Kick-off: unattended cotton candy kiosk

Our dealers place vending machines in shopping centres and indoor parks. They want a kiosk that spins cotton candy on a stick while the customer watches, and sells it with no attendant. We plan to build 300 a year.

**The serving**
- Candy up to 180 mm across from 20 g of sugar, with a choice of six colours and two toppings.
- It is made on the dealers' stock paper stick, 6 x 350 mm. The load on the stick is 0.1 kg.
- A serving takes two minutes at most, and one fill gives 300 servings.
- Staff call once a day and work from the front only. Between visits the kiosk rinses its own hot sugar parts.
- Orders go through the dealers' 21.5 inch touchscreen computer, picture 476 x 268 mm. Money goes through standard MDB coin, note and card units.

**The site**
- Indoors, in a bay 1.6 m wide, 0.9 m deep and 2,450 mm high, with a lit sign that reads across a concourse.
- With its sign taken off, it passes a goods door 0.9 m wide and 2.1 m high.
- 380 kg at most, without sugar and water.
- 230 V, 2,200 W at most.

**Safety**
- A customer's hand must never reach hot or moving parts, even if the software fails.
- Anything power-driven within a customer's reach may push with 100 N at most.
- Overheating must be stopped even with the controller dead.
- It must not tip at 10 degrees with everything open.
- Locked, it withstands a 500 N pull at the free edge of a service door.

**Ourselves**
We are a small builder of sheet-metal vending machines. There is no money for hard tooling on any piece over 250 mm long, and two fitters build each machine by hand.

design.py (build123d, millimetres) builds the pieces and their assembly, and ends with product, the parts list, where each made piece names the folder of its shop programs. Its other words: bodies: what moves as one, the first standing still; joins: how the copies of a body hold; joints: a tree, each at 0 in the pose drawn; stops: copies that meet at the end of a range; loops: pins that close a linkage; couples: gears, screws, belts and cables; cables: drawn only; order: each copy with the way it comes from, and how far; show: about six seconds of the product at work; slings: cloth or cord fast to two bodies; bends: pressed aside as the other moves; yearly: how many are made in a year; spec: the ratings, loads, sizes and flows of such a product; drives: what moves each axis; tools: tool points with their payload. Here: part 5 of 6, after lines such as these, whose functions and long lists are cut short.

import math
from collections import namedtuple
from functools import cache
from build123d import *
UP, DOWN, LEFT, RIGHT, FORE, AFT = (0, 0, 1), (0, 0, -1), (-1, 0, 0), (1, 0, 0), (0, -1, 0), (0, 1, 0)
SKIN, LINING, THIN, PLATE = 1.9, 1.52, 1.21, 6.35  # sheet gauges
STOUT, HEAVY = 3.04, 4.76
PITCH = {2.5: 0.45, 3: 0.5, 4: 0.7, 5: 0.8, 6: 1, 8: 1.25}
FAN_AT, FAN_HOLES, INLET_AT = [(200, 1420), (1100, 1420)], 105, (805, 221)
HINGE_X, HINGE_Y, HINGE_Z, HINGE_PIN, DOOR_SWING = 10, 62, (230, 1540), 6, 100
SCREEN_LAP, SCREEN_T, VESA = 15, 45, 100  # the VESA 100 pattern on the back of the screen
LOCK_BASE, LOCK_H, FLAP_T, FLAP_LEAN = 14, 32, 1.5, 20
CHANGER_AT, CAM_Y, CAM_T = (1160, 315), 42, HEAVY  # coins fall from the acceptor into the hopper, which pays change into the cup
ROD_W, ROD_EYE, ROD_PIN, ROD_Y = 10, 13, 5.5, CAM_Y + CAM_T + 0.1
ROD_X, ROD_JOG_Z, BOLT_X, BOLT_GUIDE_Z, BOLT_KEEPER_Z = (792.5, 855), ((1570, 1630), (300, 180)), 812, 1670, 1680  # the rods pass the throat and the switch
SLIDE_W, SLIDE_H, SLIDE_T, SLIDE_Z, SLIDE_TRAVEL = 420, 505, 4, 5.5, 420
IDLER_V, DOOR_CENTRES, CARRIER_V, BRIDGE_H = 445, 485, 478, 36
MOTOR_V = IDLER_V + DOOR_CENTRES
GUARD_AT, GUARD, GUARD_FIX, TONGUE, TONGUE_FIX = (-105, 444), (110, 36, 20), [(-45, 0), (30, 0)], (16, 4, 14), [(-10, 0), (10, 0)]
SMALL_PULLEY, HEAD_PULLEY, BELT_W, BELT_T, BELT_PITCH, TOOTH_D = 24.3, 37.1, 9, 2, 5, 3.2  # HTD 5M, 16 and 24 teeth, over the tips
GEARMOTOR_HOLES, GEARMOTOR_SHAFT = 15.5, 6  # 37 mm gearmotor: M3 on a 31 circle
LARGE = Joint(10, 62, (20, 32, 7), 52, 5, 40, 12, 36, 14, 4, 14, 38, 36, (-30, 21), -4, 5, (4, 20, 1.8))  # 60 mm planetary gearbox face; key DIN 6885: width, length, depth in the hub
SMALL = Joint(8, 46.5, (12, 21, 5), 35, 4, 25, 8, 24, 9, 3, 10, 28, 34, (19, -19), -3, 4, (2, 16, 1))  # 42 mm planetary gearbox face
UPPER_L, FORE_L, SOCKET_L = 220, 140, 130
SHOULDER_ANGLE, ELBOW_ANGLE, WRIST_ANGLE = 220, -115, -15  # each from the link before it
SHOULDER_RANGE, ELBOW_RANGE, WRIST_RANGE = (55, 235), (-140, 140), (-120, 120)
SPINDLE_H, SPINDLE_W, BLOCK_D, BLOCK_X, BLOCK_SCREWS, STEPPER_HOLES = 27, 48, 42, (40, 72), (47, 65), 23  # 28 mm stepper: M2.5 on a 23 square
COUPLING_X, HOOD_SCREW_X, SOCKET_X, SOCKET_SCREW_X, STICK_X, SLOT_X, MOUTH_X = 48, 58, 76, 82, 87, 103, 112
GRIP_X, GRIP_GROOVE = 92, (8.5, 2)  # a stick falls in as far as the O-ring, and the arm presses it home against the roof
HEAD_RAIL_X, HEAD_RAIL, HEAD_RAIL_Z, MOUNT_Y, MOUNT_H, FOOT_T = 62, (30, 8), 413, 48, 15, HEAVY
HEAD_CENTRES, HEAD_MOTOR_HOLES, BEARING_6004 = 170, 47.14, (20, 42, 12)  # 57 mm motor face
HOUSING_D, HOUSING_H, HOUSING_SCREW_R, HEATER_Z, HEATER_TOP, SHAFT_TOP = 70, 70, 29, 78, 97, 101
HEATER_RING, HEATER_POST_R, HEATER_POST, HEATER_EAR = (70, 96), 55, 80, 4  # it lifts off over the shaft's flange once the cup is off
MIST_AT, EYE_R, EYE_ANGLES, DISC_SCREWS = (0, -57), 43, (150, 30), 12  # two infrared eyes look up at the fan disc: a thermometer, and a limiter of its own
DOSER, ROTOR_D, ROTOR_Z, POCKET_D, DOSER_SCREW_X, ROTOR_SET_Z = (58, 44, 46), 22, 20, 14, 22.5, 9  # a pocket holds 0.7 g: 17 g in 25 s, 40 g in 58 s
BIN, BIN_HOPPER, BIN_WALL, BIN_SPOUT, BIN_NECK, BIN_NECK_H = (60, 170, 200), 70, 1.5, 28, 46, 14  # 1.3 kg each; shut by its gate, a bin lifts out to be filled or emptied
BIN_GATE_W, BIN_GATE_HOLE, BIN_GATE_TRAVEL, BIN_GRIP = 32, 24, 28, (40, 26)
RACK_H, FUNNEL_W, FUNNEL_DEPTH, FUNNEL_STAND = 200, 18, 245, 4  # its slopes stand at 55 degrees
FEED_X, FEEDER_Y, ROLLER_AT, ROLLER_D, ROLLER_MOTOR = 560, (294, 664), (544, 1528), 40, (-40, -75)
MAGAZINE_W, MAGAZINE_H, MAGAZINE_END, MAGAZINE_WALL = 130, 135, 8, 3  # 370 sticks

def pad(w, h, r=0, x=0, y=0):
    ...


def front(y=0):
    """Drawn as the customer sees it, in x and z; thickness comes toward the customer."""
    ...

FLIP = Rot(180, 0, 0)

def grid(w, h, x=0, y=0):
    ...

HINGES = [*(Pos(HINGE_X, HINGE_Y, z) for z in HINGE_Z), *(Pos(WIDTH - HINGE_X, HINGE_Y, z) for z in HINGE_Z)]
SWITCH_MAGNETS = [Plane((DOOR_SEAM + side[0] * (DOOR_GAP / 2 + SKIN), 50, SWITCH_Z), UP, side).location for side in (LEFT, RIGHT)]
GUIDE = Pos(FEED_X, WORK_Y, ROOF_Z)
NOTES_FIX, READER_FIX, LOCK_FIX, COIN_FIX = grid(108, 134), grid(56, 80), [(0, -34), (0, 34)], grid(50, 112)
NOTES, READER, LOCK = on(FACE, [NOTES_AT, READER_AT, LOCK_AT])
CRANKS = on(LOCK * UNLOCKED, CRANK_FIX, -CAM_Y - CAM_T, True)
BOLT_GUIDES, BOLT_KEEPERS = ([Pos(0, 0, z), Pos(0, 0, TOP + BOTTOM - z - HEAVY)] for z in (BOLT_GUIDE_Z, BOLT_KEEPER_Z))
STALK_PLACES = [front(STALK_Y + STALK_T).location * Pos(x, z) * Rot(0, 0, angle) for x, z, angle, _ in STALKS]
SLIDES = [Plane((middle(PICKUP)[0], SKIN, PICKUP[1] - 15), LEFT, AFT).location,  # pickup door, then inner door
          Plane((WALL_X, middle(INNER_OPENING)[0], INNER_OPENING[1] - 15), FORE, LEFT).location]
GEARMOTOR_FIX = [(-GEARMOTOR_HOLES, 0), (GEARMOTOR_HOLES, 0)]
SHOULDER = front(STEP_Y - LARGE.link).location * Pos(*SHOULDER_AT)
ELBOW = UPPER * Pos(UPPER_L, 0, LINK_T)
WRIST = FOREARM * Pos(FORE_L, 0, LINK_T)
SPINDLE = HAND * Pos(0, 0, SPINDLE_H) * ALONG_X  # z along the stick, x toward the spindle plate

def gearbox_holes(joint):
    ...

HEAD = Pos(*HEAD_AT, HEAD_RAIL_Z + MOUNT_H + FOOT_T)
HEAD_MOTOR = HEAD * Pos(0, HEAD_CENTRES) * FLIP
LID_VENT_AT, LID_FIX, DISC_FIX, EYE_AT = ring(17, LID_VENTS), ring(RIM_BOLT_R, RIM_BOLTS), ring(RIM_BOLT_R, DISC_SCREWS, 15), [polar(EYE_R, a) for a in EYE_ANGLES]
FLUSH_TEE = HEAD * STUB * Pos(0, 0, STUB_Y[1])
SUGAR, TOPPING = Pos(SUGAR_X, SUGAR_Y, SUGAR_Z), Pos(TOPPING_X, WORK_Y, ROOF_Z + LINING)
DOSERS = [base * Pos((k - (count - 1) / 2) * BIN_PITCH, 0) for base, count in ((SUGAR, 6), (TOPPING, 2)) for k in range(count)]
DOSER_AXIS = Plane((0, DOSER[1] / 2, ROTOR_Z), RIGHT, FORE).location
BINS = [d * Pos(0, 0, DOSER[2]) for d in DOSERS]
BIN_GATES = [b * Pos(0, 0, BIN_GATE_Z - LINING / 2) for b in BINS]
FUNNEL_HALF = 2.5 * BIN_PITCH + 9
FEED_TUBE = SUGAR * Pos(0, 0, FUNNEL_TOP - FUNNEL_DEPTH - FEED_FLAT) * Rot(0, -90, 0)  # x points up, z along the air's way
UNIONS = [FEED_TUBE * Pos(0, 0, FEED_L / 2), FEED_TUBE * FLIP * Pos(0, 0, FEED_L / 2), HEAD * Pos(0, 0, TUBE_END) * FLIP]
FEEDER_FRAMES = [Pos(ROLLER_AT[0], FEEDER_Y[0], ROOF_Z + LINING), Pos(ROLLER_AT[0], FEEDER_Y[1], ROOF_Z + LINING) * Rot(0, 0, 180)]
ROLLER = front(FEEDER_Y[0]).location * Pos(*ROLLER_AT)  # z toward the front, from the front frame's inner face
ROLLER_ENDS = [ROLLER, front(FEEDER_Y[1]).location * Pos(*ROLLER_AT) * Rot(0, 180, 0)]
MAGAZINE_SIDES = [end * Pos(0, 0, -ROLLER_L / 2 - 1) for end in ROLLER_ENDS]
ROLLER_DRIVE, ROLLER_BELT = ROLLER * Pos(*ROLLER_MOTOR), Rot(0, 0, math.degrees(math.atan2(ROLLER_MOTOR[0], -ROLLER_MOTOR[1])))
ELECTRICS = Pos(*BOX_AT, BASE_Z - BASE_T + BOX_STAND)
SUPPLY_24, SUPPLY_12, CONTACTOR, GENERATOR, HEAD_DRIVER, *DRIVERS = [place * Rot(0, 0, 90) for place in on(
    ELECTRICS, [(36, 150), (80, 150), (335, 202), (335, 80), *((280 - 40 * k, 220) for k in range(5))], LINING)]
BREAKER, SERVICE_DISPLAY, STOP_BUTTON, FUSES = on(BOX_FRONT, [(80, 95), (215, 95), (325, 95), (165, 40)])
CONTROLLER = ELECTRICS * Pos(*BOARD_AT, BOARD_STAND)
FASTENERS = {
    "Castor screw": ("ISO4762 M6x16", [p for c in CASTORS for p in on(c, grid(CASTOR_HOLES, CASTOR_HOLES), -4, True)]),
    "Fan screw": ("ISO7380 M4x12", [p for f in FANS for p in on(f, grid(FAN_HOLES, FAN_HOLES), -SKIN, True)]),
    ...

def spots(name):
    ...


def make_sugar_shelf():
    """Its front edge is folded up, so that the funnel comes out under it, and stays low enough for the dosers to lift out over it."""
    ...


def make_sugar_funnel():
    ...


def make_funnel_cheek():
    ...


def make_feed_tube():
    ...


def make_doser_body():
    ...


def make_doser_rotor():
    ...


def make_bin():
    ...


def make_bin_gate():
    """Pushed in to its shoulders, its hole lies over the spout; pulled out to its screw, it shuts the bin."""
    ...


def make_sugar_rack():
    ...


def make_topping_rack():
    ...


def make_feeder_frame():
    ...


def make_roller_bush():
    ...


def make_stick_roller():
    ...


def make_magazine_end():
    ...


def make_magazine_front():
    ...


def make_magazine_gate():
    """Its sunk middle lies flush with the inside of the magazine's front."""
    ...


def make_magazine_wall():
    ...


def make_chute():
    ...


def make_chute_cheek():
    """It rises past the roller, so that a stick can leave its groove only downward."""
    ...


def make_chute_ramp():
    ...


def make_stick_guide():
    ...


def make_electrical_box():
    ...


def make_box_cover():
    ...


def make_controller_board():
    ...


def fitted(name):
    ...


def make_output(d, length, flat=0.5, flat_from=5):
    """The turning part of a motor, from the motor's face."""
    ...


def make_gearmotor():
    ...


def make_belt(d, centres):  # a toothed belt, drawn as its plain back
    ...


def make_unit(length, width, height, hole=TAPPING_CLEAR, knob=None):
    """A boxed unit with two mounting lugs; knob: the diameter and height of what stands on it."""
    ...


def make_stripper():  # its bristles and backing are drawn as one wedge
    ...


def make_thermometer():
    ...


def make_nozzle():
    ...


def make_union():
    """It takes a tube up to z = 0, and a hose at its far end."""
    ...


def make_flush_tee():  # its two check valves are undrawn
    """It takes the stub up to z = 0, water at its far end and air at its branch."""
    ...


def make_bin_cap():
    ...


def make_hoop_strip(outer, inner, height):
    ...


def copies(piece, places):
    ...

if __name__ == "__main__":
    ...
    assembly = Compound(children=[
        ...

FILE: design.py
        HEAD * Pos(0, 0, -24) * make_belt(HEAD_PULLEY, HEAD_CENTRES),  # Head belt-1
        HEAD * Pos(*MIST_AT) * make_nozzle(),  # Mist nozzle-1
        HEAD * Pos(*EYE_AT[0]) * make_thermometer(),  # Head thermometer-1
        HEAD * Pos(*EYE_AT[1]) * make_thermometer(),  # Head limiter-1
        FLUSH_TEE * make_flush_tee(),  # Flush tee-1

        make_sugar_shelf(),  # Sugar shelf-1
        SUGAR * make_sugar_funnel(),  # Sugar funnel-1
        *copies(make_funnel_cheek(), [SUGAR * front(y).location for y in (-FUNNEL_W / 2, FUNNEL_W / 2 + THIN)]),  # Funnel cheek
        SUGAR * Pos(0, 0, -LINING - FUNNEL_STAND) * make_hoop_strip(pad(2 * FUNNEL_HALF + 18, FUNNEL_W + 18), pad(2 * FUNNEL_HALF - 2, FUNNEL_W - 2), FUNNEL_STAND),  # Funnel gasket-1
        FEED_TUBE * make_feed_tube(),  # Feed tube-1
        *copies(make_union(), UNIONS),  # Hose union
        *copies(make_doser_body(), DOSERS),  # Doser body
        *copies(make_doser_rotor(), [d * DOSER_AXIS for d in DOSERS]),  # Doser rotor
        *copies(make_gearmotor(), [d * DOSER_AXIS for d in DOSERS]),  # Doser motor
        *copies(make_output(GEARMOTOR_SHAFT, 22), [d * DOSER_AXIS for d in DOSERS]),  # Doser motor shaft
        *copies(make_bin(), BINS),  # Bin
        *copies(make_bin_gate(), BIN_GATES),  # Bin gate
        *copies(make_bin_cap(), [d * Pos(0, 0, DOSER[2] + BIN[2]) for d in DOSERS]),  # Bin cap
        SUGAR * make_sugar_rack(),  # Sugar rack-1
        TOPPING * make_topping_rack(),  # Topping rack-1

        *copies(make_feeder_frame(), FEEDER_FRAMES),  # Feeder frame
        *copies(make_roller_bush(), ROLLER_ENDS),  # Roller bush
        ROLLER * make_stick_roller(),  # Stick roller-1
        ROLLER_ENDS[0] * Pos(0, 0, -MAGAZINE_END) * make_magazine_front(),  # Magazine front-1
        ROLLER_ENDS[1] * Pos(0, 0, -MAGAZINE_END) * make_magazine_end(),  # Magazine end-1
        *copies(make_magazine_wall(), MAGAZINE_SIDES),  # Magazine wall
        MAGAZINE_SIDES[0] * make_stripper(),  # Stripper brush-1
        ROLLER * make_magazine_gate(),  # Magazine gate-1
        ROLLER_DRIVE * make_gearmotor(),  # Roller motor-1
        ROLLER_DRIVE * make_output(GEARMOTOR_SHAFT, 22),  # Roller motor shaft-1
        ROLLER_DRIVE * Pos(0, 0, 19) * ROLLER_BELT * make_belt(SMALL_PULLEY, math.hypot(*ROLLER_MOTOR)),  # Roller belt-1
        make_chute(),  # Chute-1
        make_chute_cheek(),  # Chute cheek-1
        make_chute_ramp(),  # Chute ramp-1
        GUIDE * make_stick_guide(),  # Stick guide-1

        ELECTRICS * make_electrical_box(),  # Electrical box-1
        ELECTRICS * make_box_cover(),  # Box cover-1
        CONTROLLER * make_controller_board(),  # Controller board-1
        SUPPLY_24 * make_unit(225, 41, 124),  # Motion supply-1
        SUPPLY_12 * make_unit(159, 30, 97),  # Logic supply-1
        CONTACTOR * make_unit(70, 45, 78),  # Contactor-1
        GENERATOR * make_unit(110, 70, 60),  # Induction generator-1
        HEAD_DRIVER * make_unit(110, 34, 76),  # Head driver-1
        *copies(make_unit(110, 34, 76), DRIVERS),  # Stepper driver
        BREAKER * make_unit(54, 80, 50, knob=(14, 8)),  # Breaker-1
        SERVICE_DISPLAY * make_unit(100, 80, 18),  # Service display-1
        STOP_BUTTON * make_unit(40, 40, 36, knob=(36, 16)),  # Stop button-1
        FUSES * make_unit(80, 26, 30),  # Fuse block-1

        *fitted("Castor screw"),  # Castor screw
        *fitted("Fan screw"),  # Fan screw
        *fitted("Earth stud"),  # Earth stud
        *fitted("Earth nut"),  # Earth nut
        *fitted("Earth screw"),  # Earth screw
        *fitted("Stay stud"),  # Stay stud
        *fitted("Stay nut"),  # Stay nut
        *fitted("Magnet stud"),  # Magnet stud
        *fitted("Magnet nut"),  # Magnet nut
        *fitted("Pump screw"),  # Pump screw
        *fitted("Sensor screw"),  # Sensor screw
        *fitted("Side pane screw"),  # Side pane screw
        *fitted("Deck screw"),  # Deck screw
        *fitted("Partition screw"),  # Partition screw
        *fitted("Sill screw"),  # Sill screw
        *fitted("Throat screw"),  # Throat screw
        *fitted("Hood standoff"),  # Hood standoff
        *fitted("Hood screw"),  # Hood screw
        *fitted("Shaper screw"),  # Shaper screw
        *fitted("Blade screw"),  # Blade screw
        *fitted("Blade nut"),  # Blade nut
        *fitted("Hinge pin"),  # Hinge pin
        *fitted("Hinge washer"),  # Hinge washer
        *fitted("Door stud"),  # Door stud
        *fitted("Door nut"),  # Door nut
        *fitted("Screen screw"),  # Screen screw
        *fitted("Window screw"),  # Window screw
        *fitted("Trim screw"),  # Trim screw
        *fitted("Figure screw"),  # Figure screw
        *fitted("Nameplate screw"),  # Nameplate screw
        *fitted("Payment screw"),  # Payment screw
        *fitted("Lock screw"),  # Lock screw
        *fitted("Cam screw, thread lock"),  # Cam screw, thread lock
        *fitted("Rod screw, thread lock"),  # Rod screw, thread lock
        *fitted("Coin screw"),  # Coin screw
        *fitted("Rainbow screw"),  # Rainbow screw
        *fitted("Letter screw"),  # Letter screw
        *fitted("Star screw"),  # Star screw
        *fitted("Stalk screw"),  # Stalk screw
        *fitted("Topper screw"),  # Topper screw
        *fitted("Topper nut"),  # Topper nut
        *fitted("Post screw"),  # Post screw
        *fitted("Post bolt"),  # Post bolt
        *fitted("Rail stud"),  # Rail stud
        *fitted("Rail nut"),  # Rail nut
        *fitted("Carrier screw"),  # Carrier screw
        *fitted("Guard screw, thread lock"),  # Guard screw, thread lock
        *fitted("Carrier magnet"),  # Carrier magnet
        *fitted("Idler nut"),  # Idler nut
        *fitted("Gearmotor screw, thread lock"),  # Gearmotor screw, thread lock
        *fitted("Pulley set screw, thread lock"),  # Pulley set screw, thread lock
        *fitted("Step nut"),  # Step nut
        *fitted("Shoulder plate screw, thread lock"),  # Shoulder plate screw, thread lock
        *fitted("Shoulder gearbox screw, thread lock"),  # Shoulder gearbox screw, thread lock
        *fitted("Gearbox screw, thread lock"),  # Gearbox screw, thread lock
        *fitted("Shoulder set screw, thread lock"),  # Shoulder set screw, thread lock
        *fitted("Joint set screw, thread lock"),  # Joint set screw, thread lock
        *fitted("Shoulder hub screw, thread lock"),  # Shoulder hub screw, thread lock
        *fitted("Elbow hub screw, thread lock"),  # Elbow hub screw, thread lock
        *fitted("Wrist hub screw, thread lock"),  # Wrist hub screw, thread lock
        *fitted("Stop pin"),  # Stop pin
        *fitted("Home magnet"),  # Home magnet
        *fitted("Cover screw"),  # Cover screw
        *fitted("Block screw, thread lock"),  # Block screw, thread lock
        *fitted("Stepper screw, thread lock"),  # Stepper screw, thread lock
        *fitted("Spindle set screw, thread lock"),  # Spindle set screw, thread lock
        *fitted("Stick grip"),  # Stick grip
        *fitted("Mount nut"),  # Mount nut
        *fitted("Housing screw, thread lock"),  # Housing screw, thread lock
        *fitted("Head motor screw, thread lock"),  # Head motor screw, thread lock
        *fitted("Heater screw"),  # Heater screw
        *fitted("Disc washer"),  # Disc washer
        *fitted("Disc screw"),  # Disc screw
        *fitted("Head washer"),  # Head washer
        *fitted("Cup screw"),  # Cup screw
        *fitted("Lid washer"),  # Lid washer
        *fitted("Lid bolt"),  # Lid bolt
        *fitted("Lid plug"),  # Lid plug
        *fitted("Head set screw, thread lock"),  # Head set screw, thread lock
        *fitted("Strap screw, thread lock"),  # Strap screw, thread lock
        *fitted("Rim standoff"),  # Rim standoff
        *fitted("Rim screw"),  # Rim screw
        *fitted("Funnel standoff"),  # Funnel standoff
        *fitted("Funnel screw"),  # Funnel screw
        *fitted("Shelf nut"),  # Shelf nut
        *fitted("Roof nut"),  # Roof nut
        *fitted("Doser screw"),  # Doser screw
        *fitted("Doser motor screw"),  # Doser motor screw
        *fitted("Rotor set screw"),  # Rotor set screw
        *fitted("Bin gate screw"),  # Bin gate screw
        *fitted("Rack screw"),  # Rack screw
        *fitted("Feeder screw"),  # Feeder screw
        *fitted("Guide screw"),  # Guide screw
        *fitted("Magazine screw"),  # Magazine screw
        *fitted("Gate stud"),  # Gate stud
        *fitted("Gate nut"),  # Gate nut
        *fitted("Chute screw"),  # Chute screw
        *fitted("Bush screw"),  # Bush screw
        *fitted("Roller drive pin"),  # Roller drive pin
        *fitted("Roller tail pin"),  # Roller tail pin
        *fitted("Roller set screw"),  # Roller set screw
        *fitted("Box standoff"),  # Box standoff
        *fitted("Box screw"),  # Box screw
        *fitted("Gear screw"),  # Gear screw
        *fitted("Box cover screw"),  # Box cover screw
        *fitted("Board standoff"),  # Board standoff
        *fitted("Board screw"),  # Board screw
    ])


def some(name, *numbers):
    return [f"{name}-{k}" for k in numbers]


def every(name, count=None, first=1):
    return some(name, *range(first, first + (count or len(spots(name)))))


def one(*names):
    return [f"{name}-1" for name in names]


def way(place, sign=1):
    return [round(sign * v, 6) for v in Plane(place).z_dir]


def put(names, side=None, travel=None, path=None):
    step = {"put": names if isinstance(names, list) else [names]}
    return step | ({"path": path} if path else {"from": list(side), "travel": travel} if side else {})


def fix(name, count=None, first=1, travel=None, then=None):
    """Steps that drive or press these fasteners along their own axes; then: their way on, out of the cabinet."""
    size, places = FASTENERS[name]
    sign, sides = -1 if size.startswith(("STUD", "STANDOFF")) else 1, {}
    for k in range(first, first + (count or len(places))):
        sides.setdefault(tuple(way(places[k - 1], sign)), []).append(f"{name}-{k}")
    travel = travel or float(size.partition("x")[2] or 14) + 3
    return [put(names, side, travel, then and [[travel * v for v in side], *then]) for side, names in sides.items()]


def group(name, *steps):
    return {"group": name, "steps": list(steps)}


def joined(how, base, *others):
    return [[name, base, how] for names in others for name in (names if isinstance(names, list) else [names])]


def paired(how, firsts, seconds):
    return [[a, b, how] for a, b in zip(firsts, seconds)]


def female(d, points, top, bottom):
    return [{"male": False, "d": d, "pitch": PITCH[d], "from": [*p, top], "to": [*p, bottom]} for p in points]


def male(d, start, end):
    return {"male": True, "d": d, "pitch": PITCH[d], "from": [0, 0, start], "to": [0, 0, end]}


def made(material, finish, *names, folder=None):
    return {name: {"folder": folder or name.lower().replace(" ", "_"), "material": material, "finish": finish} for name in names}


def bought(what, finish, grams, *names, **more):
    return {name: {"bought": what, "finish": finish, "grams": grams, **more} for name in names}


def pulley(what, grams, name, bore, hub, start):
    return bought(what, "aluminium", grams, name, threads=[{"male": False, "d": 4, "pitch": 0.7, "from": [0, hub / 2, start + 3.5], "to": [0, bore / 2, start + 3.5]}])


def motor(what, grams, name, threads, output=6):
    return bought(what, "black paint", grams - output, name, threads=threads) | bought(what, "steel", output, name + " shaft")


def bearing(size, name):
    return {name: {"bought": f"BEARING {size}"}, name + " inner ring": {"bought": f"BEARING {size}"}}


STEEL, TUBE_STEEL, STAINLESS, ALUMINIUM, ACETAL = "steel DC01", "mild steel S235", "stainless steel 304", "aluminium 6061-T6", "acetal (POM)"
WHITE, BLUE, ARM_BLUE, LIME = "#eef0f6 paint", "#86b4dc paint", "#1f5fb0 anodised aluminium", "#b9e428 plastic"
GEARMOTOR_THREADS = female(3, GEARMOTOR_FIX, 0, -6)
FIGURE_WATTS, CLOUD_WATTS = {"Small candy": 1.1, "Bear": 0.8, "Large candy": 1.5}, {"Rainbow": 6, "Small cloud": 3}  # LED sheet of 30 W and 1 kg a square metre
LETTER_WATTS = {"Small C": 0.3, "White O": 0.4, "Orange T": 0.3, "Green T": 0.3, "Pink O": 0.4, "Small N": 0.4, "Large C": 0.6, "Large A": 0.6, "Large N": 0.8, "Large D": 0.6, "Large Y": 0.5}
SIGN_WATTS = FIGURE_WATTS | CLOUD_WATTS | LETTER_WATTS
WETTED = ("Cup screw", "Head washer", "Lid plug", "Lid bolt", "Lid washer", "Disc screw", "Disc washer", "Rim screw", "Blade screw", "Blade nut")  # A2 stainless: sugar and rinse water reach them

pieces = {
    **made(STEEL, WHITE, "Side", "Floor", "Roof", "Rear panel", "Chamber roof", "Pickup roof", "Back wall", "Left lining", "Side pane frame", "Pit", "Deck",
           "Arm step", "Hood", "Funnel holder", "Sugar shelf", "Sugar rack", "Topping rack", "Electrical box", "Box cover"),
    **made(TUBE_STEEL, WHITE, "Upright", "Roof beam", "Cross rail", "Side rail", "Mullion", "Chamber beam", "Chamber rib", "Base bar", "Base plate", "Post pad", "Head rail", "Hinge backing"),
    **made(STEEL, BLUE, "Front frame", "Door edge", "Left door", "Right door", "Door baffle", "Pickup throat", "Throat head", "Post", "Topper back"),
    **made(TUBE_STEEL, BLUE, "Hinge bracket", "Hinge lug", "Lift stop", "Door catch", "Lock keeper", "Rod guide", "Rod keeper", "Post foot", "Stalk"),
    **made(STEEL, "#2f9fe0 paint", "Partition", "Pickup lining"),
    **made(STEEL, "#4a3448 paint", "Coin cup"),
    **made(STEEL, "zinc steel", "Screen strap", "Drive bridge", "Pane channel", "Feeder frame"), **made("structural steel S355", "zinc steel", "Lock cam", "Upper rod", "Lower rod"),

    **made(STAINLESS, "stainless steel", "Shaper bracket", "Magazine gate", "Basin rim", "Basin wall", "Basin floor", "Basin collar", "Air ring", "Head foot", "Tube strap", "Sugar tube",
           "Sugar funnel", "Funnel cheek", "Feed tube", "Chute", "Chute cheek", "Chute ramp", "Head shaft", "Doser rotor", "Rinse jacket", "Jacket ring", "Rinse stub", "Bin gate", "Stick claw"),
    **made("stainless steel 430", "blackened steel", "Fan disc"), **made("steel C45", "zinc steel", "Head housing"),
    **made("stainless steel 303", "stainless steel", "Shoulder shaft", "Joint shaft", "Spindle shaft"),
    **made(ALUMINIUM, "aluminium", "Shoulder housing", "Joint housing", "Shoulder spacer", "Joint spacer", "Spindle spacer", "Spindle block", "Head spacer",
           "Shoulder sleeve", "Joint sleeve", "Spindle sleeve", "Head sleeve", "Sugar cup", "Head lid", "Belt carrier", "Lead post"),
    **made("aluminium 6063-T6", "aluminium", "Guide rail", "Glass clamp"),
    **made(ALUMINIUM, ARM_BLUE, "Shoulder plate", "Upper link", "Forearm", "Spindle plate", "Socket"),
    **made(ALUMINIUM, "#b9e428 anodised aluminium", "Shoulder cap", "Elbow cap"), **made("ABS", LIME, "Drive cover", "Spindle cover"),
    **made(ACETAL, "white plastic", "Doser body", "Roller bush", "Stick roller", "Stick guide"), **made(ACETAL, "dark grey plastic", "Shaper blade"),
    **made("PP", "#e4ecee plastic", "Bin"), **made("PC", "#d8dce8 plastic", "Side pane"),
    **made("PC", "clear", "Pickup pane", folder="sliding_pane"), **made("PC", "#e2f4fa plastic", "Inner pane"),
    **made("acrylic", "clear", "Nameplate", "Magazine front", "Magazine end", "Magazine wall"),
    **made("acrylic", "#4a1c48 plastic", "Window frame", "Pickup frame", "Bezel"), **made("acrylic", "#ff9a3c plastic", "Window halo", "Pickup halo"),
    **made("acrylic", "#44487e plastic", "Coin panel"), **made("acrylic", "#e6dcf4 plastic", "Small candy"), **made("acrylic", "#d4dcf6 plastic", "Bear"),
    **made("acrylic", "#e0f6f2 plastic", "Large candy"), **made("acrylic", "#f2f8f8 plastic", "Small cloud"), **made("acrylic", "#a8e8d0 plastic", "Rainbow"),
    **made("acrylic", "#a8d45c plastic", "Star", "Large A"), **made("acrylic", "#b4c0f2 plastic", "Small C", "Small N", "Large C"),
    **made("acrylic", "#d2ecf4 plastic", "White O", folder="letter_o"), **made("acrylic", "#f060e0 plastic", "Pink O", folder="letter_o"),
    **made("acrylic", "#e4b464 plastic", "Orange T", folder="letter_t"), **made("acrylic", "#8ed45c plastic", "Green T", folder="letter_t"),
    **made("acrylic", "#8ed45c plastic", "Large N"), **made("acrylic", "#f070d0 plastic", "Large D"), **made("acrylic", "#b8ecf0 plastic", "Large Y"),
    **made("ABS", "#7498cc plastic", "Topper"), **made("ABS", "#ff93ac plastic", "Awning"), **made("ABS", "white plastic", "Awning batten", "Topper pillar", "Stalk pillar"),
    **made("FR4", "green plastic", "Controller board"),

    **{name: {"bought": size} | ({"material": STAINLESS, "finish": "stainless steel"} if name in WETTED else {}) for name, (size, _) in FASTENERS.items()},
    **bought("serrated flange nut DIN 6923 M4", "zinc steel", 1.2, "Earth nut", "Stay nut", "Magnet nut", "Rail nut", threads=female(4, [(0, 0)], 4.6, 0)),
    **bought("headed dowel pin 6 m6 x 20, hardened", "steel", 5, "Hinge pin"),
    **bought("shoulder screw DIN 923 M4 x 5", "zinc steel", 2.5, "Rod screw, thread lock", threads=[male(4, 0, -5)]),
    **bought("knurled nut DIN 466 M4", "stainless steel", 5, "Gate nut", threads=female(4, [(0, 0)], 9.2, 0)),
    **bought("grooved pin ISO 8745 6 x 55", "stainless steel", 12, "Roller drive pin"), **bought("grooved pin ISO 8745 6 x 35", "stainless steel", 8, "Roller tail pin"),
    **bearing(6804, "Shoulder bearing"), **bearing(6801, "Joint bearing"), **bearing(688, "Spindle bearing"), **bearing(6004, "Head bearing"),  # the head's are C4 and heat-stabilised (S1), with grease for 200 C
    **bought("bearing preload wave spring 41 x 35, 3.5 free, 100 N at 2", "stainless steel", 2, "Bearing spring"),  # drawn as fitted, without its waves
    **motor("NEMA 23 geared stepper motor, 16 N m at the keyed output of its 20:1 planetary gearbox, 24 V 3 A, multi-turn absolute encoder, power-off brake 1 N m", 1900,
            "Shoulder motor", female(5, gearbox_holes(LARGE), 0, -12), 35),
    **motor("NEMA 17 geared stepper motor, 6.5 N m at the keyed output of its 27:1 planetary gearbox, 24 V 1.5 A, multi-turn absolute encoder, power-off brake 0.25 N m", 650,
            "Elbow motor", female(4, gearbox_holes(SMALL), 0, -12)),
    **motor("NEMA 17 short geared stepper motor, 2.3 N m at the keyed output of its 19:1 planetary gearbox, 24 V 1 A, multi-turn absolute encoder, power-off brake 0.25 N m", 550,
            "Wrist motor", female(4, gearbox_holes(SMALL), 0, -12)),
    **motor("NEMA 11 stepper motor, 51 long, 0.15 N m, 24 V 1 A, index encoder", 210, "Spindle motor", female(2.5, grid(STEPPER_HOLES, STEPPER_HOLES), 0, -4), 3),
    **motor("57 mm brushless motor 24 V 150 W, 0.4 N m, 3600 rpm, Hall encoder", 1100, "Head motor", female(4, grid(HEAD_MOTOR_HOLES, HEAD_MOTOR_HOLES), 0, -10)),
    **motor("37 mm geared DC motor 24 V 15 W, 115 rpm, 1 N m, encoder", 330, "Door motor", GEARMOTOR_THREADS),
    **motor("37 mm geared DC motor 24 V 5 W, 30 rpm, 1 N m, encoder", 210, "Doser motor", GEARMOTOR_THREADS),
    **motor("37 mm geared DC motor 24 V 3 W, 15 rpm, 1 N m, encoder", 210, "Roller motor", GEARMOTOR_THREADS),
    **pulley("HTD 5M pulley, 16 teeth, bore 6", 22, "Small pulley", GEARMOTOR_SHAFT, 18, 0),
    **pulley("HTD 5M pulley, 24 teeth, bore 20", 45, "Head pulley", 20, 34, 6), **pulley("HTD 5M pulley, 24 teeth, bore 8", 50, "Motor pulley", 8, 22, 6),
    **bought("HTD 5M idler, 16 teeth, on a ball-bearing stud", "aluminium", 18, "Idler wheel"),
    **bought("HTD 5M idler, 16 teeth, on a ball-bearing stud", "steel", 25, "Idler axle", threads=[male(6, BRIDGE_H + 11, BRIDGE_H + 1.5)]),
    **bought("toothed belt HTD 1050-5M, 9 wide", "black rubber", 36, "Door belt", material="rubber"),
    **bought("toothed belt HTD 460-5M, 9 wide", "black rubber", 16, "Head belt", material="rubber"),
    **bought("toothed belt HTD 250-5M, 9 wide", "black rubber", 9, "Roller belt", material="rubber"),
    **bought("silicone foam washer 36 x 40 x 3", "black foam", 0.3, "Shoulder seal", material="foam"),  # this and the next are drawn as fitted, squeezed by a third
    **bought("silicone foam washer 24 x 27 x 3", "black foam", 0.2, "Joint seal", material="foam"),
    **bought("self-adhesive silicone foam strip 10 x 4, food grade", "white foam", 12, "Funnel gasket", material="foam"),
    **bought("push-in union for 10 mm tube, food grade", "light grey plastic", 12, "Hose union", material="acetal (POM)"),
    **bought("push-in tee for 6 mm tube, food grade, with a check valve in each of its two inlets", "light grey plastic", 20, "Flush tee", material="acetal (POM)"),
    **bought("self-adhesive EPDM foam strip 6 x 7", "black foam", 4, "Deck seal", "Sill seal", material="foam"),
    **bought("self-adhesive EPDM foam strip 6 x 10", "black foam", 7, "Roof seal", material="foam"),
    **bought("self-adhesive EPDM foam strip, hollow D section 5 x 7, 5.8 m", "light grey foam", 30, "Door gasket", material="foam"),  # this and the next are drawn as fitted
    **bought("self-adhesive EPDM foam strip 12 x 4", "black foam", 12, "Seam seal", material="foam"),
    **bought("polyester webbing strap 16 x 1.5 with two eyelets, 5 kN", "black fabric", 10, "Door stay", material="fabric"),
    **bought("self-adhesive framed insect screen 180 x 120, stainless mesh 0.5", "black plastic", 25, "Insect screen"),  # its mesh is undrawn
    **bought("EPDM edge cushion 7 x 16 for 4 mm panes", "black rubber", 35, "Soft edge", material="rubber EPDM"),
    **bought("EPDM edge cushion 7 x 16 for 4 mm panes, 190 long", "black rubber", 17, "Inner soft edge", material="rubber EPDM"),
    **bought("rubber strain relief sleeve for 5 mm cable", "black rubber", 0.6, "Cable grip", material="rubber"),
    **bought("nylon clip for an 8 mm rod and a 4 mm cable", "black plastic", 0.6, "Lead clip", material="PA6"),
    **bought("sealed socket box IP67 with three keyed 12-pole M12 sockets, 24 V 2 A", "black plastic", 160, "Arm socket box"),
    **bought("self-adhesive nylon strip brush, 350 long", "black plastic", 20, "Stripper brush", material="PA6"),
    **bought("PTFE-lined stainless bush 14 x 16 x 10, food grade, for 260 C", "stainless steel", 3.5, "Tube bush", material=STAINLESS),
    **bought("guard locking safety switch 24 V 3 W, spring locked, 1000 N, contact 1 A", "red plastic", 160, "Guard lock", threads=female(4, GUARD_FIX, 0, -12)),
    **bought("tongue for a guard locking safety switch", "zinc steel", 50, "Guard tongue", threads=female(4, TONGUE_FIX, 0, TONGUE[2])),
    **bought("Hall home switch, 4 mm barrel, 24 V", "steel", 1, "Home sensor"), **bought("self-adhesive reed limit switch 24 V", "black plastic", 4, "Limit switch"),
    **bought("self-adhesive light curtain 24 V 1 W, 380 long, sender or receiver", "black plastic", 70, "Light curtain"),
    **bought("rubber buffer 9 x 10 x 5", "black rubber", 0.6, "Door buffer", material="rubber"),
    **bought("rubber mount 20 x 15, 40 Shore A, M6 studs", "black rubber", 18, "Head mount", threads=[male(6, 0, -8), male(6, MOUNT_H + 14, MOUNT_H)]),
    **bought("induction heating plate 230 V 1500 W with two sight holes, thermostat and thermal fuse", "stainless steel", 600, "Heating plate"),
    **bought("infrared thermometer 24 V, 0 to 300 C, 0 to 5 V output and limit contact, head for 180 C with air purge", "stainless steel", 45, "Head thermometer", threads=[male(8, 0, -FOOT_T)]),
    **bought("infrared limit switch 12 V 1 A, opens and latches at 250 C, head for 180 C with air purge", "stainless steel", 45, "Head limiter", threads=[male(8, 0, -FOOT_T)]),
    **bought("hex spacer M4 x 80, tapped at both ends", "stainless steel", 32, "Heater post", material=STAINLESS,
             threads=female(4, [(0, 0)], 0, 12) + female(4, [(0, 0)], HEATER_POST, HEATER_POST - 12)),
    **bought("mist nozzle M6, open bore, with push-in hose socket", "stainless steel", 14, "Mist nozzle", threads=[male(6, 0, -FOOT_T)]),
    **bought("drip tray 400 x 300 x 30", "#e4ecee plastic", 300, "Tank tray", material="PP"), **bought("food tray 360 x 190 x 60", "white plastic", 240, "Waste tray", material="PP"),
    **bought("stainless funnel 70", "stainless steel", 35, "Drain funnel", material=STAINLESS),
    **bought("water can 10 l, vented cap with dip tube", "#e4ecee plastic", 520, "Clean tank", material="HDPE"),
    **bought("water can 5 l, vented cap with hose tail and float switch 24 V 1 A", "#e4ecee plastic", 330, "Waste tank", material="HDPE"),
    **bought("slip-on dust cap 46", "white plastic", 7, "Bin cap", material="LDPE"),
    **bought("levelling swivel castor 73 x 73, 250 kg", "black paint", 850, "Castor"),
    **bought("fan 120 x 38, 24 V 6 W, with filter", "black plastic", 300, "Fan", threads=female(4, grid(FAN_HOLES, FAN_HOLES), 0, 38)),
    **bought("filter mat 270 x 320", "white foam", 85, "Filter mat", material="foam"),
    **bought("filtered mains inlet IEC C20, 250 V 16 A, with fuse", "black plastic", 120, "Mains inlet"),
    **bought("junction block with 14 fused, keyed locking plugs", "light grey plastic", 140, "Junction block"),
    **bought("self-adhesive junction block with 10 fused, keyed locking plugs", "light grey plastic", 50, "Door junction"),
    **{name: {"bought": f"rubber grommet {size}", "finish": "black rubber", "material": "rubber"} for name, size in (
        ("Large grommet", "48 x 1.5"), ("Wall grommet", "24 x 1.5"), ("Small grommet", "8 x 1.5"), ("Post grommet", "24 x 4"), ("Roof grommet", "24 x 18"),
        ("Baffle grommet", "24 x 1.5"), ("Rack grommet", "12 x 1.5"), ("Door grommet", "12 x 2"), ("Spindle grommet", "18 x 7 x 8, oblong"))},
    **bought("magnetic door interlock switch 24 V 2 A, 15 mm range", "black plastic", 25, "Door switch"), **bought("coded magnet for an interlock", "black plastic", 25, "Switch magnet"),
    **bought("LED lamp 12 V 10 W", "white plastic", 150, "Chamber lamp"),
    **bought("diffuse optical sensor 24 V", "black plastic", 15, "Optical sensor"), **bought("USB camera 5 V", "black plastic", 40, "Camera"),
    **bought("humidity sensor 24 V", "white plastic", 20, "Humidity sensor"),
    **bought("diaphragm water pump 24 V 10 W, 4 bar, with check valve", "black plastic", 400, "Water pump"),
    **bought("peristaltic pump 24 V 5 W, 100 ml a minute, food grade", "white plastic", 110, "Fill pump"),
    **bought("air pump 24 V 8 W with check valve and four outlets", "black plastic", 300, "Air pump"), **bought("ultrasonic atomiser 24 V 10 W with level switch", "white plastic", 350, "Atomiser"),
    **bought("centrifugal blower 24 V 60 W, 4 kPa, with inlet filter", "black plastic", 1100, "Sugar blower"),
    **bought("vending machine lock with key", "chrome", 300, "Lock body", threads=female(4, LOCK_FIX, 0, LOCK_BASE - 2)),
    **bought("vending machine lock with key", "chrome", 80, "Lock core", threads=female(5, [(0, 0)], 0.2 - CAM_Y - CAM_T, 13 - CAM_Y - CAM_T)),
    **bought("coin acceptor, MDB 24 V", "chrome", 400, "Coin acceptor", threads=female(4, COIN_FIX, 0, 6.5)),
    **bought("compact coin hopper that stores coins and pays change, MDB 24 V", "dark grey plastic", 2200, "Coin changer"),
    **bought("self-adhesive rubber flap 96 x 55 for a coin return cup", "dark grey rubber", 12, "Coin flap", material="rubber"),
    **bought("note acceptor with stacker, MDB 24 V", "#34323e plastic", 1400, "Note acceptor", threads=female(4, NOTES_FIX, 0, 5)),
    **bought("card reader, MDB 24 V", "#c8bc48 plastic", 350, "Card reader", threads=female(4, READER_FIX, 0, 8)),
    **bought("21.5 inch open-frame touchscreen computer 12 V 40 W", "#dcb4dc plastic", 5800, "Touchscreen", threads=female(4, grid(VESA, VESA), SCREEN_T, SCREEN_T - 8)),
    **bought("speaker 50 mm 8 ohm 3 W", "black plastic", 70, "Speaker"),
    **bought("tempered glass pane 662 x 536 x 6", "clear", 5300, "Viewing pane", material="glass"), **bought("double-sided glazing tape 8 x 3", "black foam", 6, "Pane gasket", material="foam"),
    **bought("LED strip 12 V 14 W, orange, 2.4 m", "#ff8a28 plastic", 45, "Window light strip", material="PVC"),
    **bought("LED strip 12 V 11 W, orange, 1.8 m", "#ff8a28 plastic", 35, "Pickup light strip", material="PVC"),
    **{f"{name} light": {"bought": f"self-adhesive LED sheet 12 V {watts} W, cut to shape", "finish": "white plastic", "grams": round(watts / 0.03)} for name, watts in SIGN_WATTS.items()},
    **bought("acrylic spacer 12 x 25", "clear", 3, "Rainbow spacer", material="acrylic"), **bought("acrylic spacer 12 x 5", "clear", 0.6, "Sign spacer", material="acrylic"),
    **bought("paper stick 6 x 350", "white paper", 4, "Paper stick", material="card", prop=True),
    **bought("power supply 230 V to 24 V 600 W", "aluminium", 950, "Motion supply"), **bought("power supply 230 V to 12 V 150 W", "aluminium", 480, "Logic supply"),
    **bought("contactor 230 V 18 A, coil 12 V", "light grey plastic", 360, "Contactor"), **bought("induction generator 230 V 1500 W with fan, 24 V enable", "aluminium", 520, "Induction generator"),
    **bought("brushless motor driver 24 V 10 A, RS-485, safe torque off", "black paint", 280, "Head driver"),
    **bought("closed-loop stepper driver 24 V 4 A, RS-485, brake output, safe torque off", "black paint", 260, "Stepper driver"),
    **bought("earth-leakage breaker 230 V 16 A 30 mA", "white plastic", 260, "Breaker"), **bought("service display 3.5 inch 5 V, RS-485", "light grey plastic", 130, "Service display"),
    **bought("emergency stop button 24 V 2 A", "red plastic", 80, "Stop button"), **bought("fuse block 32 V 30 A with six blade fuses", "black plastic", 70, "Fuse block"),
}

DOSER_JOINTS = [*(f"sugar doser {k}" for k in range(1, 7)), "topping doser 1", "topping doser 2"]
SLIDE_JOINTS, PANES = ["pickup door", "inner door"], one("Pickup pane", "Inner pane")
SOFT_EDGES, ROD_JOINTS = [one("Soft edge"), every("Inner soft edge", 2)], ["upper rod", "lower rod"]


def lights(names):
    return [f"{name} light-1" for name in names]


def slide_fixed(k):
    return [*every("Guide rail", 2, 2 * k - 1), *every("Drive bridge", 2, 2 * k - 1), *every("Limit switch", 2, 2 * k - 1), *every("Door buffer", 4, 4 * k - 3),
            *every("Rail stud", 6, 6 * k - 5), *every("Rail nut", 6, 6 * k - 5), *every("Gearmotor screw, thread lock", 2, 2 * k - 1),
            *every("Guard screw, thread lock", 2, 2 * k - 1), *every("Door grommet", 3, 3 * k + 2), *(f"{name}-{k}" for name in ("Door motor", "Idler axle", "Idler nut", "Door belt", "Pane channel", "Guard lock"))]


def slide_moving(k):
    return [PANES[k - 1], *SOFT_EDGES[k - 1], *(f"{name}-{k}" for name in ("Belt carrier", "Carrier magnet", "Guard tongue")), *every("Carrier screw", 4, 4 * k - 3)]


def door_fittings(k):
    return [f"Switch magnet-{k}", *every("Magnet stud", 2, 2 * k - 1), *every("Magnet nut", 2, 2 * k - 1), f"Stay stud-{k + 2}", f"Stay nut-{k + 2}", f"Earth stud-{k + 4}", f"Earth nut-{k + 4}"]


def small_joint_fixed(k):
    return [*(f"{name}-{k}" for name in ("Joint housing", "Joint spacer", "Joint seal", "Drive cover")), *every("Joint bearing", 2, 2 * k - 1), *every("Gearbox screw, thread lock", 4, 4 * k - 3),
            *every("Cover screw", 2, 2 * k - 1), f"Cable grip-{k}", f"Home sensor-{k + 1}", f"Stop pin-{k + 2}"]


def small_joint_turning(k):
    return [f"Joint shaft-{k}", f"Joint sleeve-{k}", *every("Joint set screw, thread lock", 2, 2 * k - 1), f"Home magnet-{k + 1}", *every("Joint bearing inner ring", 2, 2 * k - 1)]


bodies = {
    "cabinet": one("Floor"),
    "left door": [*one("Left door", "Door edge", "Door catch", "Note acceptor", "Card reader", "Nameplate", "Bezel", "Touchscreen", "Speaker", "Door junction", "Pane gasket", "Viewing pane",
                       "Window halo", "Window light strip", "Window frame", "Awning", "Awning batten", "Deck seal", "Roof seal", "Seam seal", *FIGURE_WATTS), *lights(FIGURE_WATTS),
                  *every("Hinge lug", 2), *every("Hinge pin", 2), *every("Screen strap", 2), *every("Glass clamp", 4), *every("Sign spacer", 6), *every("Door stud", 12),
                  *every("Door nut", 12), *every("Window screw", 4), *every("Trim screw", 7), *every("Figure screw"), *every("Nameplate screw"), *every("Payment screw"), *every("Screen screw"),
                  *every("Door baffle", 2), *every("Baffle grommet", 2), *every("Door grommet", 3), *door_fittings(1)],
    "right door": [*one("Right door", "Lock body", "Coin cup", "Coin flap", "Coin panel", "Coin acceptor", "Coin changer", "Pickup halo", "Pickup light strip", "Pickup frame", "Pickup throat",
                        "Throat head", "Sill seal", *CLOUD_WATTS), *lights(CLOUD_WATTS), *every("Rod guide", 2),
                   "Door edge-2", "Door junction-2", "Door grommet-4", *every("Hinge lug", 2, 3), *every("Hinge pin", 2, 3), *every("Throat screw"), *every("Door stud", 2, 13),
                   *every("Door nut", 2, 13), *every("Window screw", 4, 5), *every("Trim screw", 4, 8), *every("Lock screw"), *every("Coin screw"), *every("Rainbow screw"),
                   *every("Rainbow spacer", 7), *every("Light curtain", 2), *every("Small grommet", 2, 2), *slide_fixed(1), *door_fittings(2)],
    "lock": [*one("Lock core", "Lock cam", "Cam screw, thread lock"), *every("Rod screw, thread lock")],
    "upper rod": one("Upper rod"), "lower rod": one("Lower rod"),
    **{name: slide_moving(k + 1) for k, name in enumerate(SLIDE_JOINTS)},
    **{name + " pulley": [f"{piece}-{k + 1}" for piece in ("Door motor shaft", "Small pulley", "Pulley set screw, thread lock")] for k, name in enumerate(SLIDE_JOINTS)},
    **{name + " idler": [f"Idler wheel-{k + 1}"] for k, name in enumerate(SLIDE_JOINTS)},
    "upper link": [*one("Upper link", "Shoulder shaft", "Shoulder sleeve", "Shoulder motor shaft", "Shoulder cap", "Home magnet", "Elbow motor"), *every("Shoulder set screw, thread lock"), *every("Shoulder hub screw, thread lock"),
                   *every("Shoulder bearing inner ring", 2), *small_joint_fixed(1)],
    "forearm": [*one("Forearm", "Elbow motor shaft", "Elbow cap", "Wrist motor"), *every("Elbow hub screw, thread lock"), *small_joint_turning(1), *small_joint_fixed(2)],
    "hand": [*one("Spindle plate", "Wrist motor shaft", "Spindle block", "Spindle spacer", "Spindle motor", "Spindle cover", "Spindle grommet", "Lead post"),
             "Cover screw-5", *every("Lead clip", 2), *every("Wrist hub screw, thread lock"),
             *every("Spindle bearing", 2), *every("Block screw, thread lock"), *every("Stepper screw, thread lock"), *small_joint_turning(2)],
    "spindle": [*one("Spindle shaft", "Spindle sleeve", "Spindle motor shaft", "Socket", "Stick grip"), *every("Spindle bearing inner ring", 2), *every("Spindle set screw, thread lock")],
    "stick": one("Paper stick"),
    "head": [*one("Head shaft", "Head sleeve", "Tube bush", "Fan disc", "Sugar cup", "Head lid", "Lid plug", "Head pulley", "Head set screw, thread lock"), *every("Head bearing inner ring", 2), *every("Cup screw"),
             *every("Lid bolt"), *every("Lid washer"), *every("Head washer", 5), *every("Disc washer"), *every("Disc screw")],
    "head motor": [*one("Head motor shaft", "Motor pulley"), "Head set screw, thread lock-2"],
    "stick roller": [*one("Stick roller", "Roller drive pin", "Roller tail pin"), *every("Roller set screw"), "Small pulley-4", "Pulley set screw, thread lock-4"],
    "roller motor": ["Roller motor shaft-1", "Small pulley-3", "Pulley set screw, thread lock-3"],
    **{name: [f"{piece}-{k + 1}" for piece in ("Doser rotor", "Doser motor shaft", "Rotor set screw")] for k, name in enumerate(DOSER_JOINTS)},
    **{f"bin gate {k}": [f"Bin gate-{k}", f"Bin gate screw-{k}"] for k in range(1, 9)},
}

joins = [
    # Carcass and doors: MIG seams, and plug welds through the flanges
    *joined("weld", "Floor-1", every("Side", 2), every("Base bar", 3), one("Rear panel", "Front frame")),
    *joined("weld", "Roof-1", every("Side", 2), every("Roof beam", 2), one("Post pad", "Rear panel", "Front frame")), *joined("weld", "Post pad-1", "Roof beam-1"),
    *joined("weld", "Side-1", some("Upright", 1, 2), some("Side rail", 1, 2), every("Base bar", 3), one("Rear panel", "Front frame", "Back wall", "Chamber roof")),
    *joined("weld", "Side-2", some("Upright", 3, 4), some("Side rail", 3, 4), every("Base bar", 3), one("Rear panel", "Front frame", "Back wall", "Sugar shelf")),
    *joined("weld", "Base plate-1", every("Base bar", 3), "Sugar shelf-1"),
    *joined("weld", "Cross rail-1", every("Head rail", 2)), *joined("weld", "Rear panel-1", every("Cross rail", 2), one("Chamber roof", "Pickup roof")),
    *joined("weld", "Back wall-1", one("Left lining", "Pit", "Pickup lining", "Arm step")),
    *joined("weld", "Front frame-1", every("Head rail", 2), every("Hinge bracket", 4), every("Hinge backing", 4), every("Rod keeper", 2), one("Left lining", "Pit", "Pickup lining", "Mullion", "Lock keeper", "Lift stop")),
    *joined("weld", "Chamber roof-1", "Chamber beam-1", every("Chamber rib", 2)), *joined("weld", "Chamber beam-1", one("Left lining", "Mullion")), *joined("weld", "Pit-1", "Mullion-1"),
    *paired("weld", every("Hinge backing", 4), some("Upright", 1, 1, 3, 3)),
    *joined("weld", "Pit-1", "Arm step-1"), *joined("weld", "Pickup lining-1", "Pickup roof-1"), *joined("weld", "Funnel holder-1", every("Head rail", 2)),
    *joined("weld", "Left door-1", one("Door edge", "Door catch"), some("Hinge lug", 1, 2), every("Door baffle", 2)),
    *joined("weld", "Door edge-1", some("Hinge lug", 1, 2), every("Door baffle", 2)),
    *joined("weld", "Right door-1", "Door edge-2", one("Coin cup", "Pickup throat"), some("Hinge lug", 3, 4), every("Rod guide", 2)), *joined("weld", "Door edge-2", some("Hinge lug", 3, 4)),
    *joined("weld", "Post-1", "Post foot-1"),
    # Stainless pieces: TIG
    *joined("weld", "Basin wall-1", one("Basin rim", "Basin floor")), *joined("weld", "Basin floor-1", one("Air ring", "Basin collar")),
    *joined("weld", "Rinse jacket-1", one("Tube strap", "Rinse stub"), every("Jacket ring", 2)), *joined("weld", "Sugar tube-1", every("Jacket ring", 2)),
    *joined("weld", "Sugar funnel-1", every("Funnel cheek", 2), "Feed tube-1"), *joined("weld", "Chute-1", one("Chute cheek", "Chute ramp")),
    *joined("weld", "Chute cheek-1", "Chute ramp-1"),
    # Clinch parts, pins and bearings
    *joined("press", "Left door-1", every("Door stud", 12)), *joined("press", "Right door-1", every("Door stud", 2, 13), every("Rail stud", 6)),
    *joined("press", "Partition-1", every("Rail stud", 6, 7)), *joined("press", "Chamber roof-1", every("Hood standoff")), *joined("press", "Deck-1", every("Rim standoff")),
    *joined("press", "Base plate-1", every("Box standoff")), *joined("press", "Electrical box-1", every("Board standoff")), *joined("press", "Arm step-1", every("Step nut")),
    *paired("press", every("Earth stud"), one("Rear panel", "Rear panel", "Front frame", "Front frame", "Left door", "Right door", "Electrical box", "Box cover", "Deck")),
    *paired("press", every("Stay stud"), one("Front frame", "Front frame", "Left door", "Right door")), *paired("press", every("Magnet stud"), one("Left door", "Left door", "Right door", "Right door")),
    *joined("press", "Topper back-1", every("Topper nut")), *joined("press", "Sugar shelf-1", every("Shelf nut")), *joined("press", "Chamber roof-1", every("Roof nut")),
    *joined("press", "Sugar funnel-1", every("Funnel standoff")), *joined("press", "Feeder frame-1", every("Gate stud")),
    *paired("press", every("Hinge pin"), every("Hinge lug", 4)),
    *paired("press", every("Stop pin"), one("Shoulder plate", "Shoulder plate", "Upper link", "Forearm")),
    *joined("press", "Shoulder housing-1", every("Shoulder bearing", 2)), *joined("press", "Shoulder shaft-1", every("Shoulder bearing inner ring", 2)),
    *paired("press", every("Joint bearing", 4), some("Joint housing", 1, 1, 2, 2)), *paired("press", every("Joint bearing inner ring", 4), some("Joint shaft", 1, 1, 2, 2)),
    *joined("press", "Spindle block-1", every("Spindle bearing", 2)), *joined("press", "Spindle shaft-1", every("Spindle bearing inner ring", 2)),
    *joined("press", "Head shaft-1", every("Head bearing inner ring", 2), "Tube bush-1"),
    *joined("press", "Stick roller-1", one("Roller drive pin", "Roller tail pin")),
    *paired("press", [*every("Hose union", 3), "Flush tee-1"], one("Feed tube", "Feed tube", "Sugar tube", "Rinse stub")),  # the union's collet grips the tube, and lets go under a thumb
    *joined("clamp", "Lead post-1", every("Lead clip", 2)),
    # Glue; self-adhesive parts and glazing tape count as glued
    *paired("glue", every("Home magnet"), one("Upper link", "Forearm", "Spindle plate")), *paired("glue", every("Home sensor", 3), one("Shoulder plate", "Upper link", "Forearm")),
    *paired("glue", every("Carrier magnet"), every("Belt carrier", 2)), *paired("glue", every("Limit switch", 4), every("Drive bridge", 4)),
    *paired("glue", every("Door buffer", 8), some("Guide rail", 1, 2, 1, 2, 3, 4, 3, 4)), *paired("glue", every("Light curtain", 2), every("Guide rail", 2)),
    *joined("glue", "Sugar shelf-1", "Funnel gasket-1"), *joined("glue", PANES[0], SOFT_EDGES[0]), *joined("glue", PANES[1], SOFT_EDGES[1]),
    *paired("glue", one("Door gasket", "Seam seal", "Stripper brush"), one("Front frame", "Left door", "Magazine wall")), *joined("glue", "Rear panel-1", every("Insect screen", 2)),
    *paired("glue", one("Deck seal", "Roof seal", "Sill seal"), [*every("Door baffle", 2), "Pickup throat-1"]), *paired("glue", lights(SIGN_WATTS), one(*SIGN_WATTS)),
    *joined("glue", "Left door-1", one("Speaker", "Door junction", "Pane gasket")), *joined("glue", "Pane gasket-1", "Viewing pane-1"),
    *joined("glue", "Right door-1", "Door junction-2"), *joined("glue", "Coin panel-1", "Coin flap-1"),
    *paired("glue", one("Window light strip", "Pickup light strip", "Awning"), one("Window halo", "Pickup halo", "Awning batten")),
    *joined("glue", "Topper-1", every("Topper pillar", 4), every("Stalk pillar", 2)),
    *(join for end in one("Magazine front", "Magazine end") for join in joined("glue", end, every("Magazine wall", 2))),
    # Lifted out for cleaning, and the tanks for filling or emptying
    *joined("rests", "Tank tray-1", one("Clean tank", "Waste tank")), *paired("rests", every("Bin", 8), every("Doser body", 8)), *paired("rests", every("Bin cap", 8), every("Bin", 8)),
    *joined("rests", "Funnel holder-1", "Drain funnel-1"), *joined("rests", "Base plate-1", "Tank tray-1"), *joined("rests", "Pit-1", "Waste tray-1"),
]


def hinge(name, carrier, place, moves=None, span=None, posed=0, **more):
    joint = {"name": name, "type": "hinge", "on": carrier, "moves": moves or name, "at": list(place.position), "axis": way(place), **more}
    return joint | ({"range": [limit - posed for limit in span]} if span else {})


joints = [
    # The chamber, not the joints, bounds the stick: the controller moves the three links together, opens the inner door to pass the candy through, and shuts it over the stick.
    hinge("shoulder", "cabinet", SHOULDER, "upper link", SHOULDER_RANGE, SHOULDER_ANGLE, after={"inner door": SLIDE_TRAVEL, "wrist": -10}),
    hinge("elbow", "upper link", ELBOW, "forearm", ELBOW_RANGE, ELBOW_ANGLE, after={"inner door": SLIDE_TRAVEL, "shoulder": -60}),
    hinge("wrist", "forearm", WRIST, "hand", WRIST_RANGE, WRIST_ANGLE),
    hinge("spindle", "hand", SPINDLE * Pos(0, 0, BLOCK_X[1] - 10)),
    {"name": "stick", "type": "slide", "on": "spindle", "moves": "stick", "at": list((SPINDLE * Pos(0, 0, GRIP_X)).position), "axis": way(SPINDLE), "range": [0, SOCKET_L - STICK_X],
     "after": {"wrist": -20}, "comes_out": True, "holds_by": "hand"},  # the O-ring grips the last 5 mm; further out the stick is in the customer's hand
    hinge("head", "cabinet", HEAD * Pos(0, 0, HOUSING_H / 2)), hinge("head motor", "cabinet", HEAD_MOTOR),
    hinge("stick roller", "cabinet", ROLLER), hinge("roller motor", "cabinet", ROLLER_DRIVE),
    *(hinge(name, "cabinet", d * DOSER_AXIS) for name, d in zip(DOSER_JOINTS, DOSERS)),
    hinge("right door", "cabinet", HINGES[2], span=(0, DOOR_SWING)),
    hinge("left door", "cabinet", HINGES[0] * FLIP, span=(0, DOOR_SWING), after={"right door": 90}),
    hinge("lock", "right door", LOCK, span=(-90, 0), holds_by=one("Lock body", "Lock core")),
    *(hinge(name, "lock", crank * Pos(0, 0, HEAVY / 2)) for name, crank in zip(ROD_JOINTS, CRANKS)),
    *({"name": f"bin gate {k + 1}", "type": "slide", "on": "cabinet", "moves": f"bin gate {k + 1}", "at": list(gate.position), "axis": FORE, "range": [0, BIN_GATE_TRAVEL]}
      for k, gate in enumerate(BIN_GATES)),
    *({"name": name, "type": "slide", "on": carrier, "moves": name, "at": list((s * Pos(0, CARRIER_V, SLIDE_Z)).position), "axis": UP, "range": [0, SLIDE_TRAVEL]}
      for name, carrier, s in zip(SLIDE_JOINTS, ("right door", "cabinet"), SLIDES)),
    *(hinge(f"{name} {wheel}", carrier, s * Pos(0, v, 20)) for name, carrier, s in zip(SLIDE_JOINTS, ("right door", "cabinet"), SLIDES)
      for wheel, v in (("pulley", MOTOR_V), ("idler", IDLER_V))),
]

loops = [{"between": ["right door", name], "type": "slot", "at": [BOLT_X, ROD_Y + HEAVY / 2, guide.position.Z + HEAVY / 2], "axis": AFT, "along": UP}
         for name, guide in zip(ROD_JOINTS, BOLT_GUIDES)]

DOOR_LEAD = 16 * 5  # travel for one turn of the pulley
DOOR_FORCE = round(1000 * math.tau / DOOR_LEAD * 0.49 / 0.625)  # newtons: the motor gives 1 N m at 0.625 A, and its bridge limits it to 0.49 A
drives = [
    {"joint": "shoulder", "by": one("Shoulder motor", "Shoulder motor shaft"), "rated": 8, "peak": 14, "speed": 60, "brake": True},
    {"joint": "elbow", "by": one("Elbow motor", "Elbow motor shaft"), "rated": 4, "peak": 6, "speed": 90, "brake": True},
    {"joint": "wrist", "by": one("Wrist motor", "Wrist motor shaft"), "rated": 1.5, "peak": 2.2, "speed": 90, "brake": True},
    {"joint": "spindle", "by": one("Spindle motor", "Spindle motor shaft"), "rated": 0.1, "peak": 0.15, "speed": 2400},
    {"joint": "head", "by": one("Head motor", "Head motor shaft"), "rated": 0.3, "peak": 0.5, "speed": 21600},
    {"joint": "stick roller", "by": one("Roller motor", "Roller motor shaft"), "rated": 1, "peak": 2, "speed": 90},
    *({"joint": name, "by": [f"Doser motor-{k + 1}", f"Doser motor shaft-{k + 1}"], "rated": 1, "peak": 2, "speed": 180} for k, name in enumerate(DOSER_JOINTS)),
    *({"joint": name, "by": [f"Door motor-{k + 1}", f"Door motor shaft-{k + 1}"], "rated": DOOR_FORCE, "peak": DOOR_FORCE, "speed": speed}
      for k, (name, speed) in enumerate(zip(SLIDE_JOINTS, (120, 150)))),
]

couples = [
    {"follows": "head motor", "drive": "head", "between": one("Motor pulley", "Head pulley"), "belt": "Head belt-1"},
    {"follows": "roller motor", "drive": "stick roller", "between": some("Small pulley", 3, 4), "belt": "Roller belt-1"},
    *({"follows": f"{name} pulley", "drive": name, "ratio": 360 / DOOR_LEAD, "between": [f"Small pulley-{k + 1}", f"Belt carrier-{k + 1}"], "belt": f"Door belt-{k + 1}"}
      for k, name in enumerate(SLIDE_JOINTS)),
    *({"follows": f"{name} idler", "drive": f"{name} pulley", "between": [f"Idler wheel-{k + 1}", f"Small pulley-{k + 1}"], "belt": f"Door belt-{k + 1}"}
      for k, name in enumerate(SLIDE_JOINTS)),
]


def slide_steps(k):
    """One sliding door: its pane, rails and belt drive."""
    out, wall, side = way(SLIDES[k - 1]), way(SLIDES[k - 1], -1), list(Plane(SLIDES[k - 1]).x_dir)
    low, high = f"Drive bridge-{2 * k - 1}", f"Drive bridge-{2 * k}"
    return [
        group(f"slide {k}", put(PANES[k - 1]), put(SOFT_EDGES[k - 1], DOWN, 20), put([f"Belt carrier-{k}", f"Guard tongue-{k}"], out, 30),
              *fix("Carrier screw", 4, 4 * k - 3), *fix("Carrier magnet", 1, k),
              put(f"Guide rail-{2 * k - 1}", side, 20), put(f"Guide rail-{2 * k}", [-v for v in side], 20),
              put(every("Door buffer", 2, 4 * k - 3), DOWN, 20), put(every("Door buffer", 2, 4 * k - 1), UP, 30)),
        group(f"door drive {k}", put(high), put([f"Door motor-{k}", f"Door motor shaft-{k}"], out, 30), *fix("Gearmotor screw, thread lock", 2, 2 * k - 1), put(f"Small pulley-{k}", wall, 30),
              *fix("Pulley set screw, thread lock", 1, k), put([f"Limit switch-{2 * k}", f"Door grommet-{3 * k + 3}"], wall, 30)),
        group(f"door idler {k}", put(low), put([f"Idler axle-{k}", f"Idler wheel-{k}"], wall, 30), *fix("Idler nut", 1, k), put([f"Limit switch-{2 * k - 1}", f"Guard lock-{k}"], wall, 30),
              *fix("Guard screw, thread lock", 2, 2 * k - 1), put(some("Door grommet", 3 * k + 2, 3 * k + 4), out, 20))], [
        put(f"@slide {k}", out, 90), put(f"@door drive {k}", out, 90), put([f"@door idler {k}", f"Pane channel-{k}"], out, 90), *fix("Rail nut", 6, 6 * k - 5),
        {"put": [f"Door belt-{k}"], "in_place": "wound"}]


def drive_steps(kind, k, motor_name):
    """The bearing housing, shaft and geared motor of one arm joint."""
    rings = lambda n: [f"{kind} bearing-{n}", f"{kind} bearing inner ring-{n}"]
    return [put(f"{kind} housing-{k}"), put(rings(2 * k - 1), AFT, 30), put([f"{kind} spacer-{k}", f"{kind} sleeve-{k}"], AFT, 30), put(rings(2 * k), AFT, 30),
            put(f"{kind} shaft-{k}", FORE, 40), put(one(motor_name, motor_name + " shaft"), AFT, 40), *fix(f"{kind} set screw, thread lock", 2, 2 * k - 1)]


def fitting_steps(k):
    """What a service door has for its interlock, its stay and its earth strap."""
    return [*fix("Magnet stud", 2, 2 * k - 1), put(f"Switch magnet-{k}", way(SWITCH_MAGNETS[k - 1]), 30), *fix("Magnet nut", 2, 2 * k - 1),
            *fix("Stay stud", 1, k + 2), *fix("Stay nut", 1, k + 2), *fix("Earth stud", 1, k + 4), *fix("Earth nut", 1, k + 4)]


def sign_groups(names):
    """Each lit piece gets its LED sheet on the bench."""
    return [group(name, put(f"{name}-1"), put(f"{name} light-1", AFT, 10)) for name in names]


def signs(names):
    return [f"@{name}" for name in names]


def doser_steps(k):
    return group(f"doser {k}", put([f"Doser motor-{k}", f"Doser motor shaft-{k}"]), put(f"Doser rotor-{k}", FORE, 30), *fix("Rotor set screw", 1, k), put(f"Doser body-{k}", FORE, 50),
                 *fix("Doser motor screw", 2, 2 * k - 1))


OUT = 700  # from the rear wall to the open front
LIFT_OUT, OVER_RIBS, PAST_APRON = [[0, 0, 20], [0, -OUT, 0]], [[0, 0, 45], [0, -OUT, 0]], [[-100, 0, 120], [0, -OUT, 0]]
PAST_BAFFLE = [[0, 30, 0], [0, 0, -30], [0, 70, 0]]

STICK_WAY, STICK_BACK = way(SPINDLE), way(SPINDLE, -1)
STALK_WAYS = [list(Plane(p).x_dir) for p in STALK_PLACES]
(PICKUP_GROUPS, PICKUP_STEPS), (INNER_GROUPS, INNER_STEPS) = slide_steps(1), slide_steps(2)

order = [
    # The welded carcass
    group("roof", put("Roof-1"), put(every("Roof beam", 2), DOWN, 50), put("Post pad-1", DOWN, 50)),
    group("base plate", put("Base plate-1"), *fix("Box standoff")),
    group("chamber roof", put("Chamber roof-1"), *fix("Hood standoff"), *fix("Roof nut"), put("Chamber beam-1", DOWN, 50), put(every("Chamber rib", 2), UP, 50)),
    group("shelf", put("Sugar shelf-1"), *fix("Shelf nut")),
    group("front frame", put("Front frame-1"), *fix("Earth stud", 2, 3), *fix("Stay stud", 2)),
    group("step", put("Arm step-1"), *fix("Step nut")),
    group("rear panel", put("Rear panel-1"), *fix("Earth stud", 2)),
    put("Floor-1"), put("Side-1", LEFT, 200), put("Side-2", RIGHT, 200), put(every("Base bar", 3), path=LIFT_OUT), put("@base plate", path=LIFT_OUT), put("@rear panel", AFT, 50),
    put("@roof", UP, 50), put(some("Upright", 2, 4), FORE, OUT), put([*every("Cross rail", 2), *every("Side rail", 4)], FORE, OUT), put("@shelf", FORE, OUT),
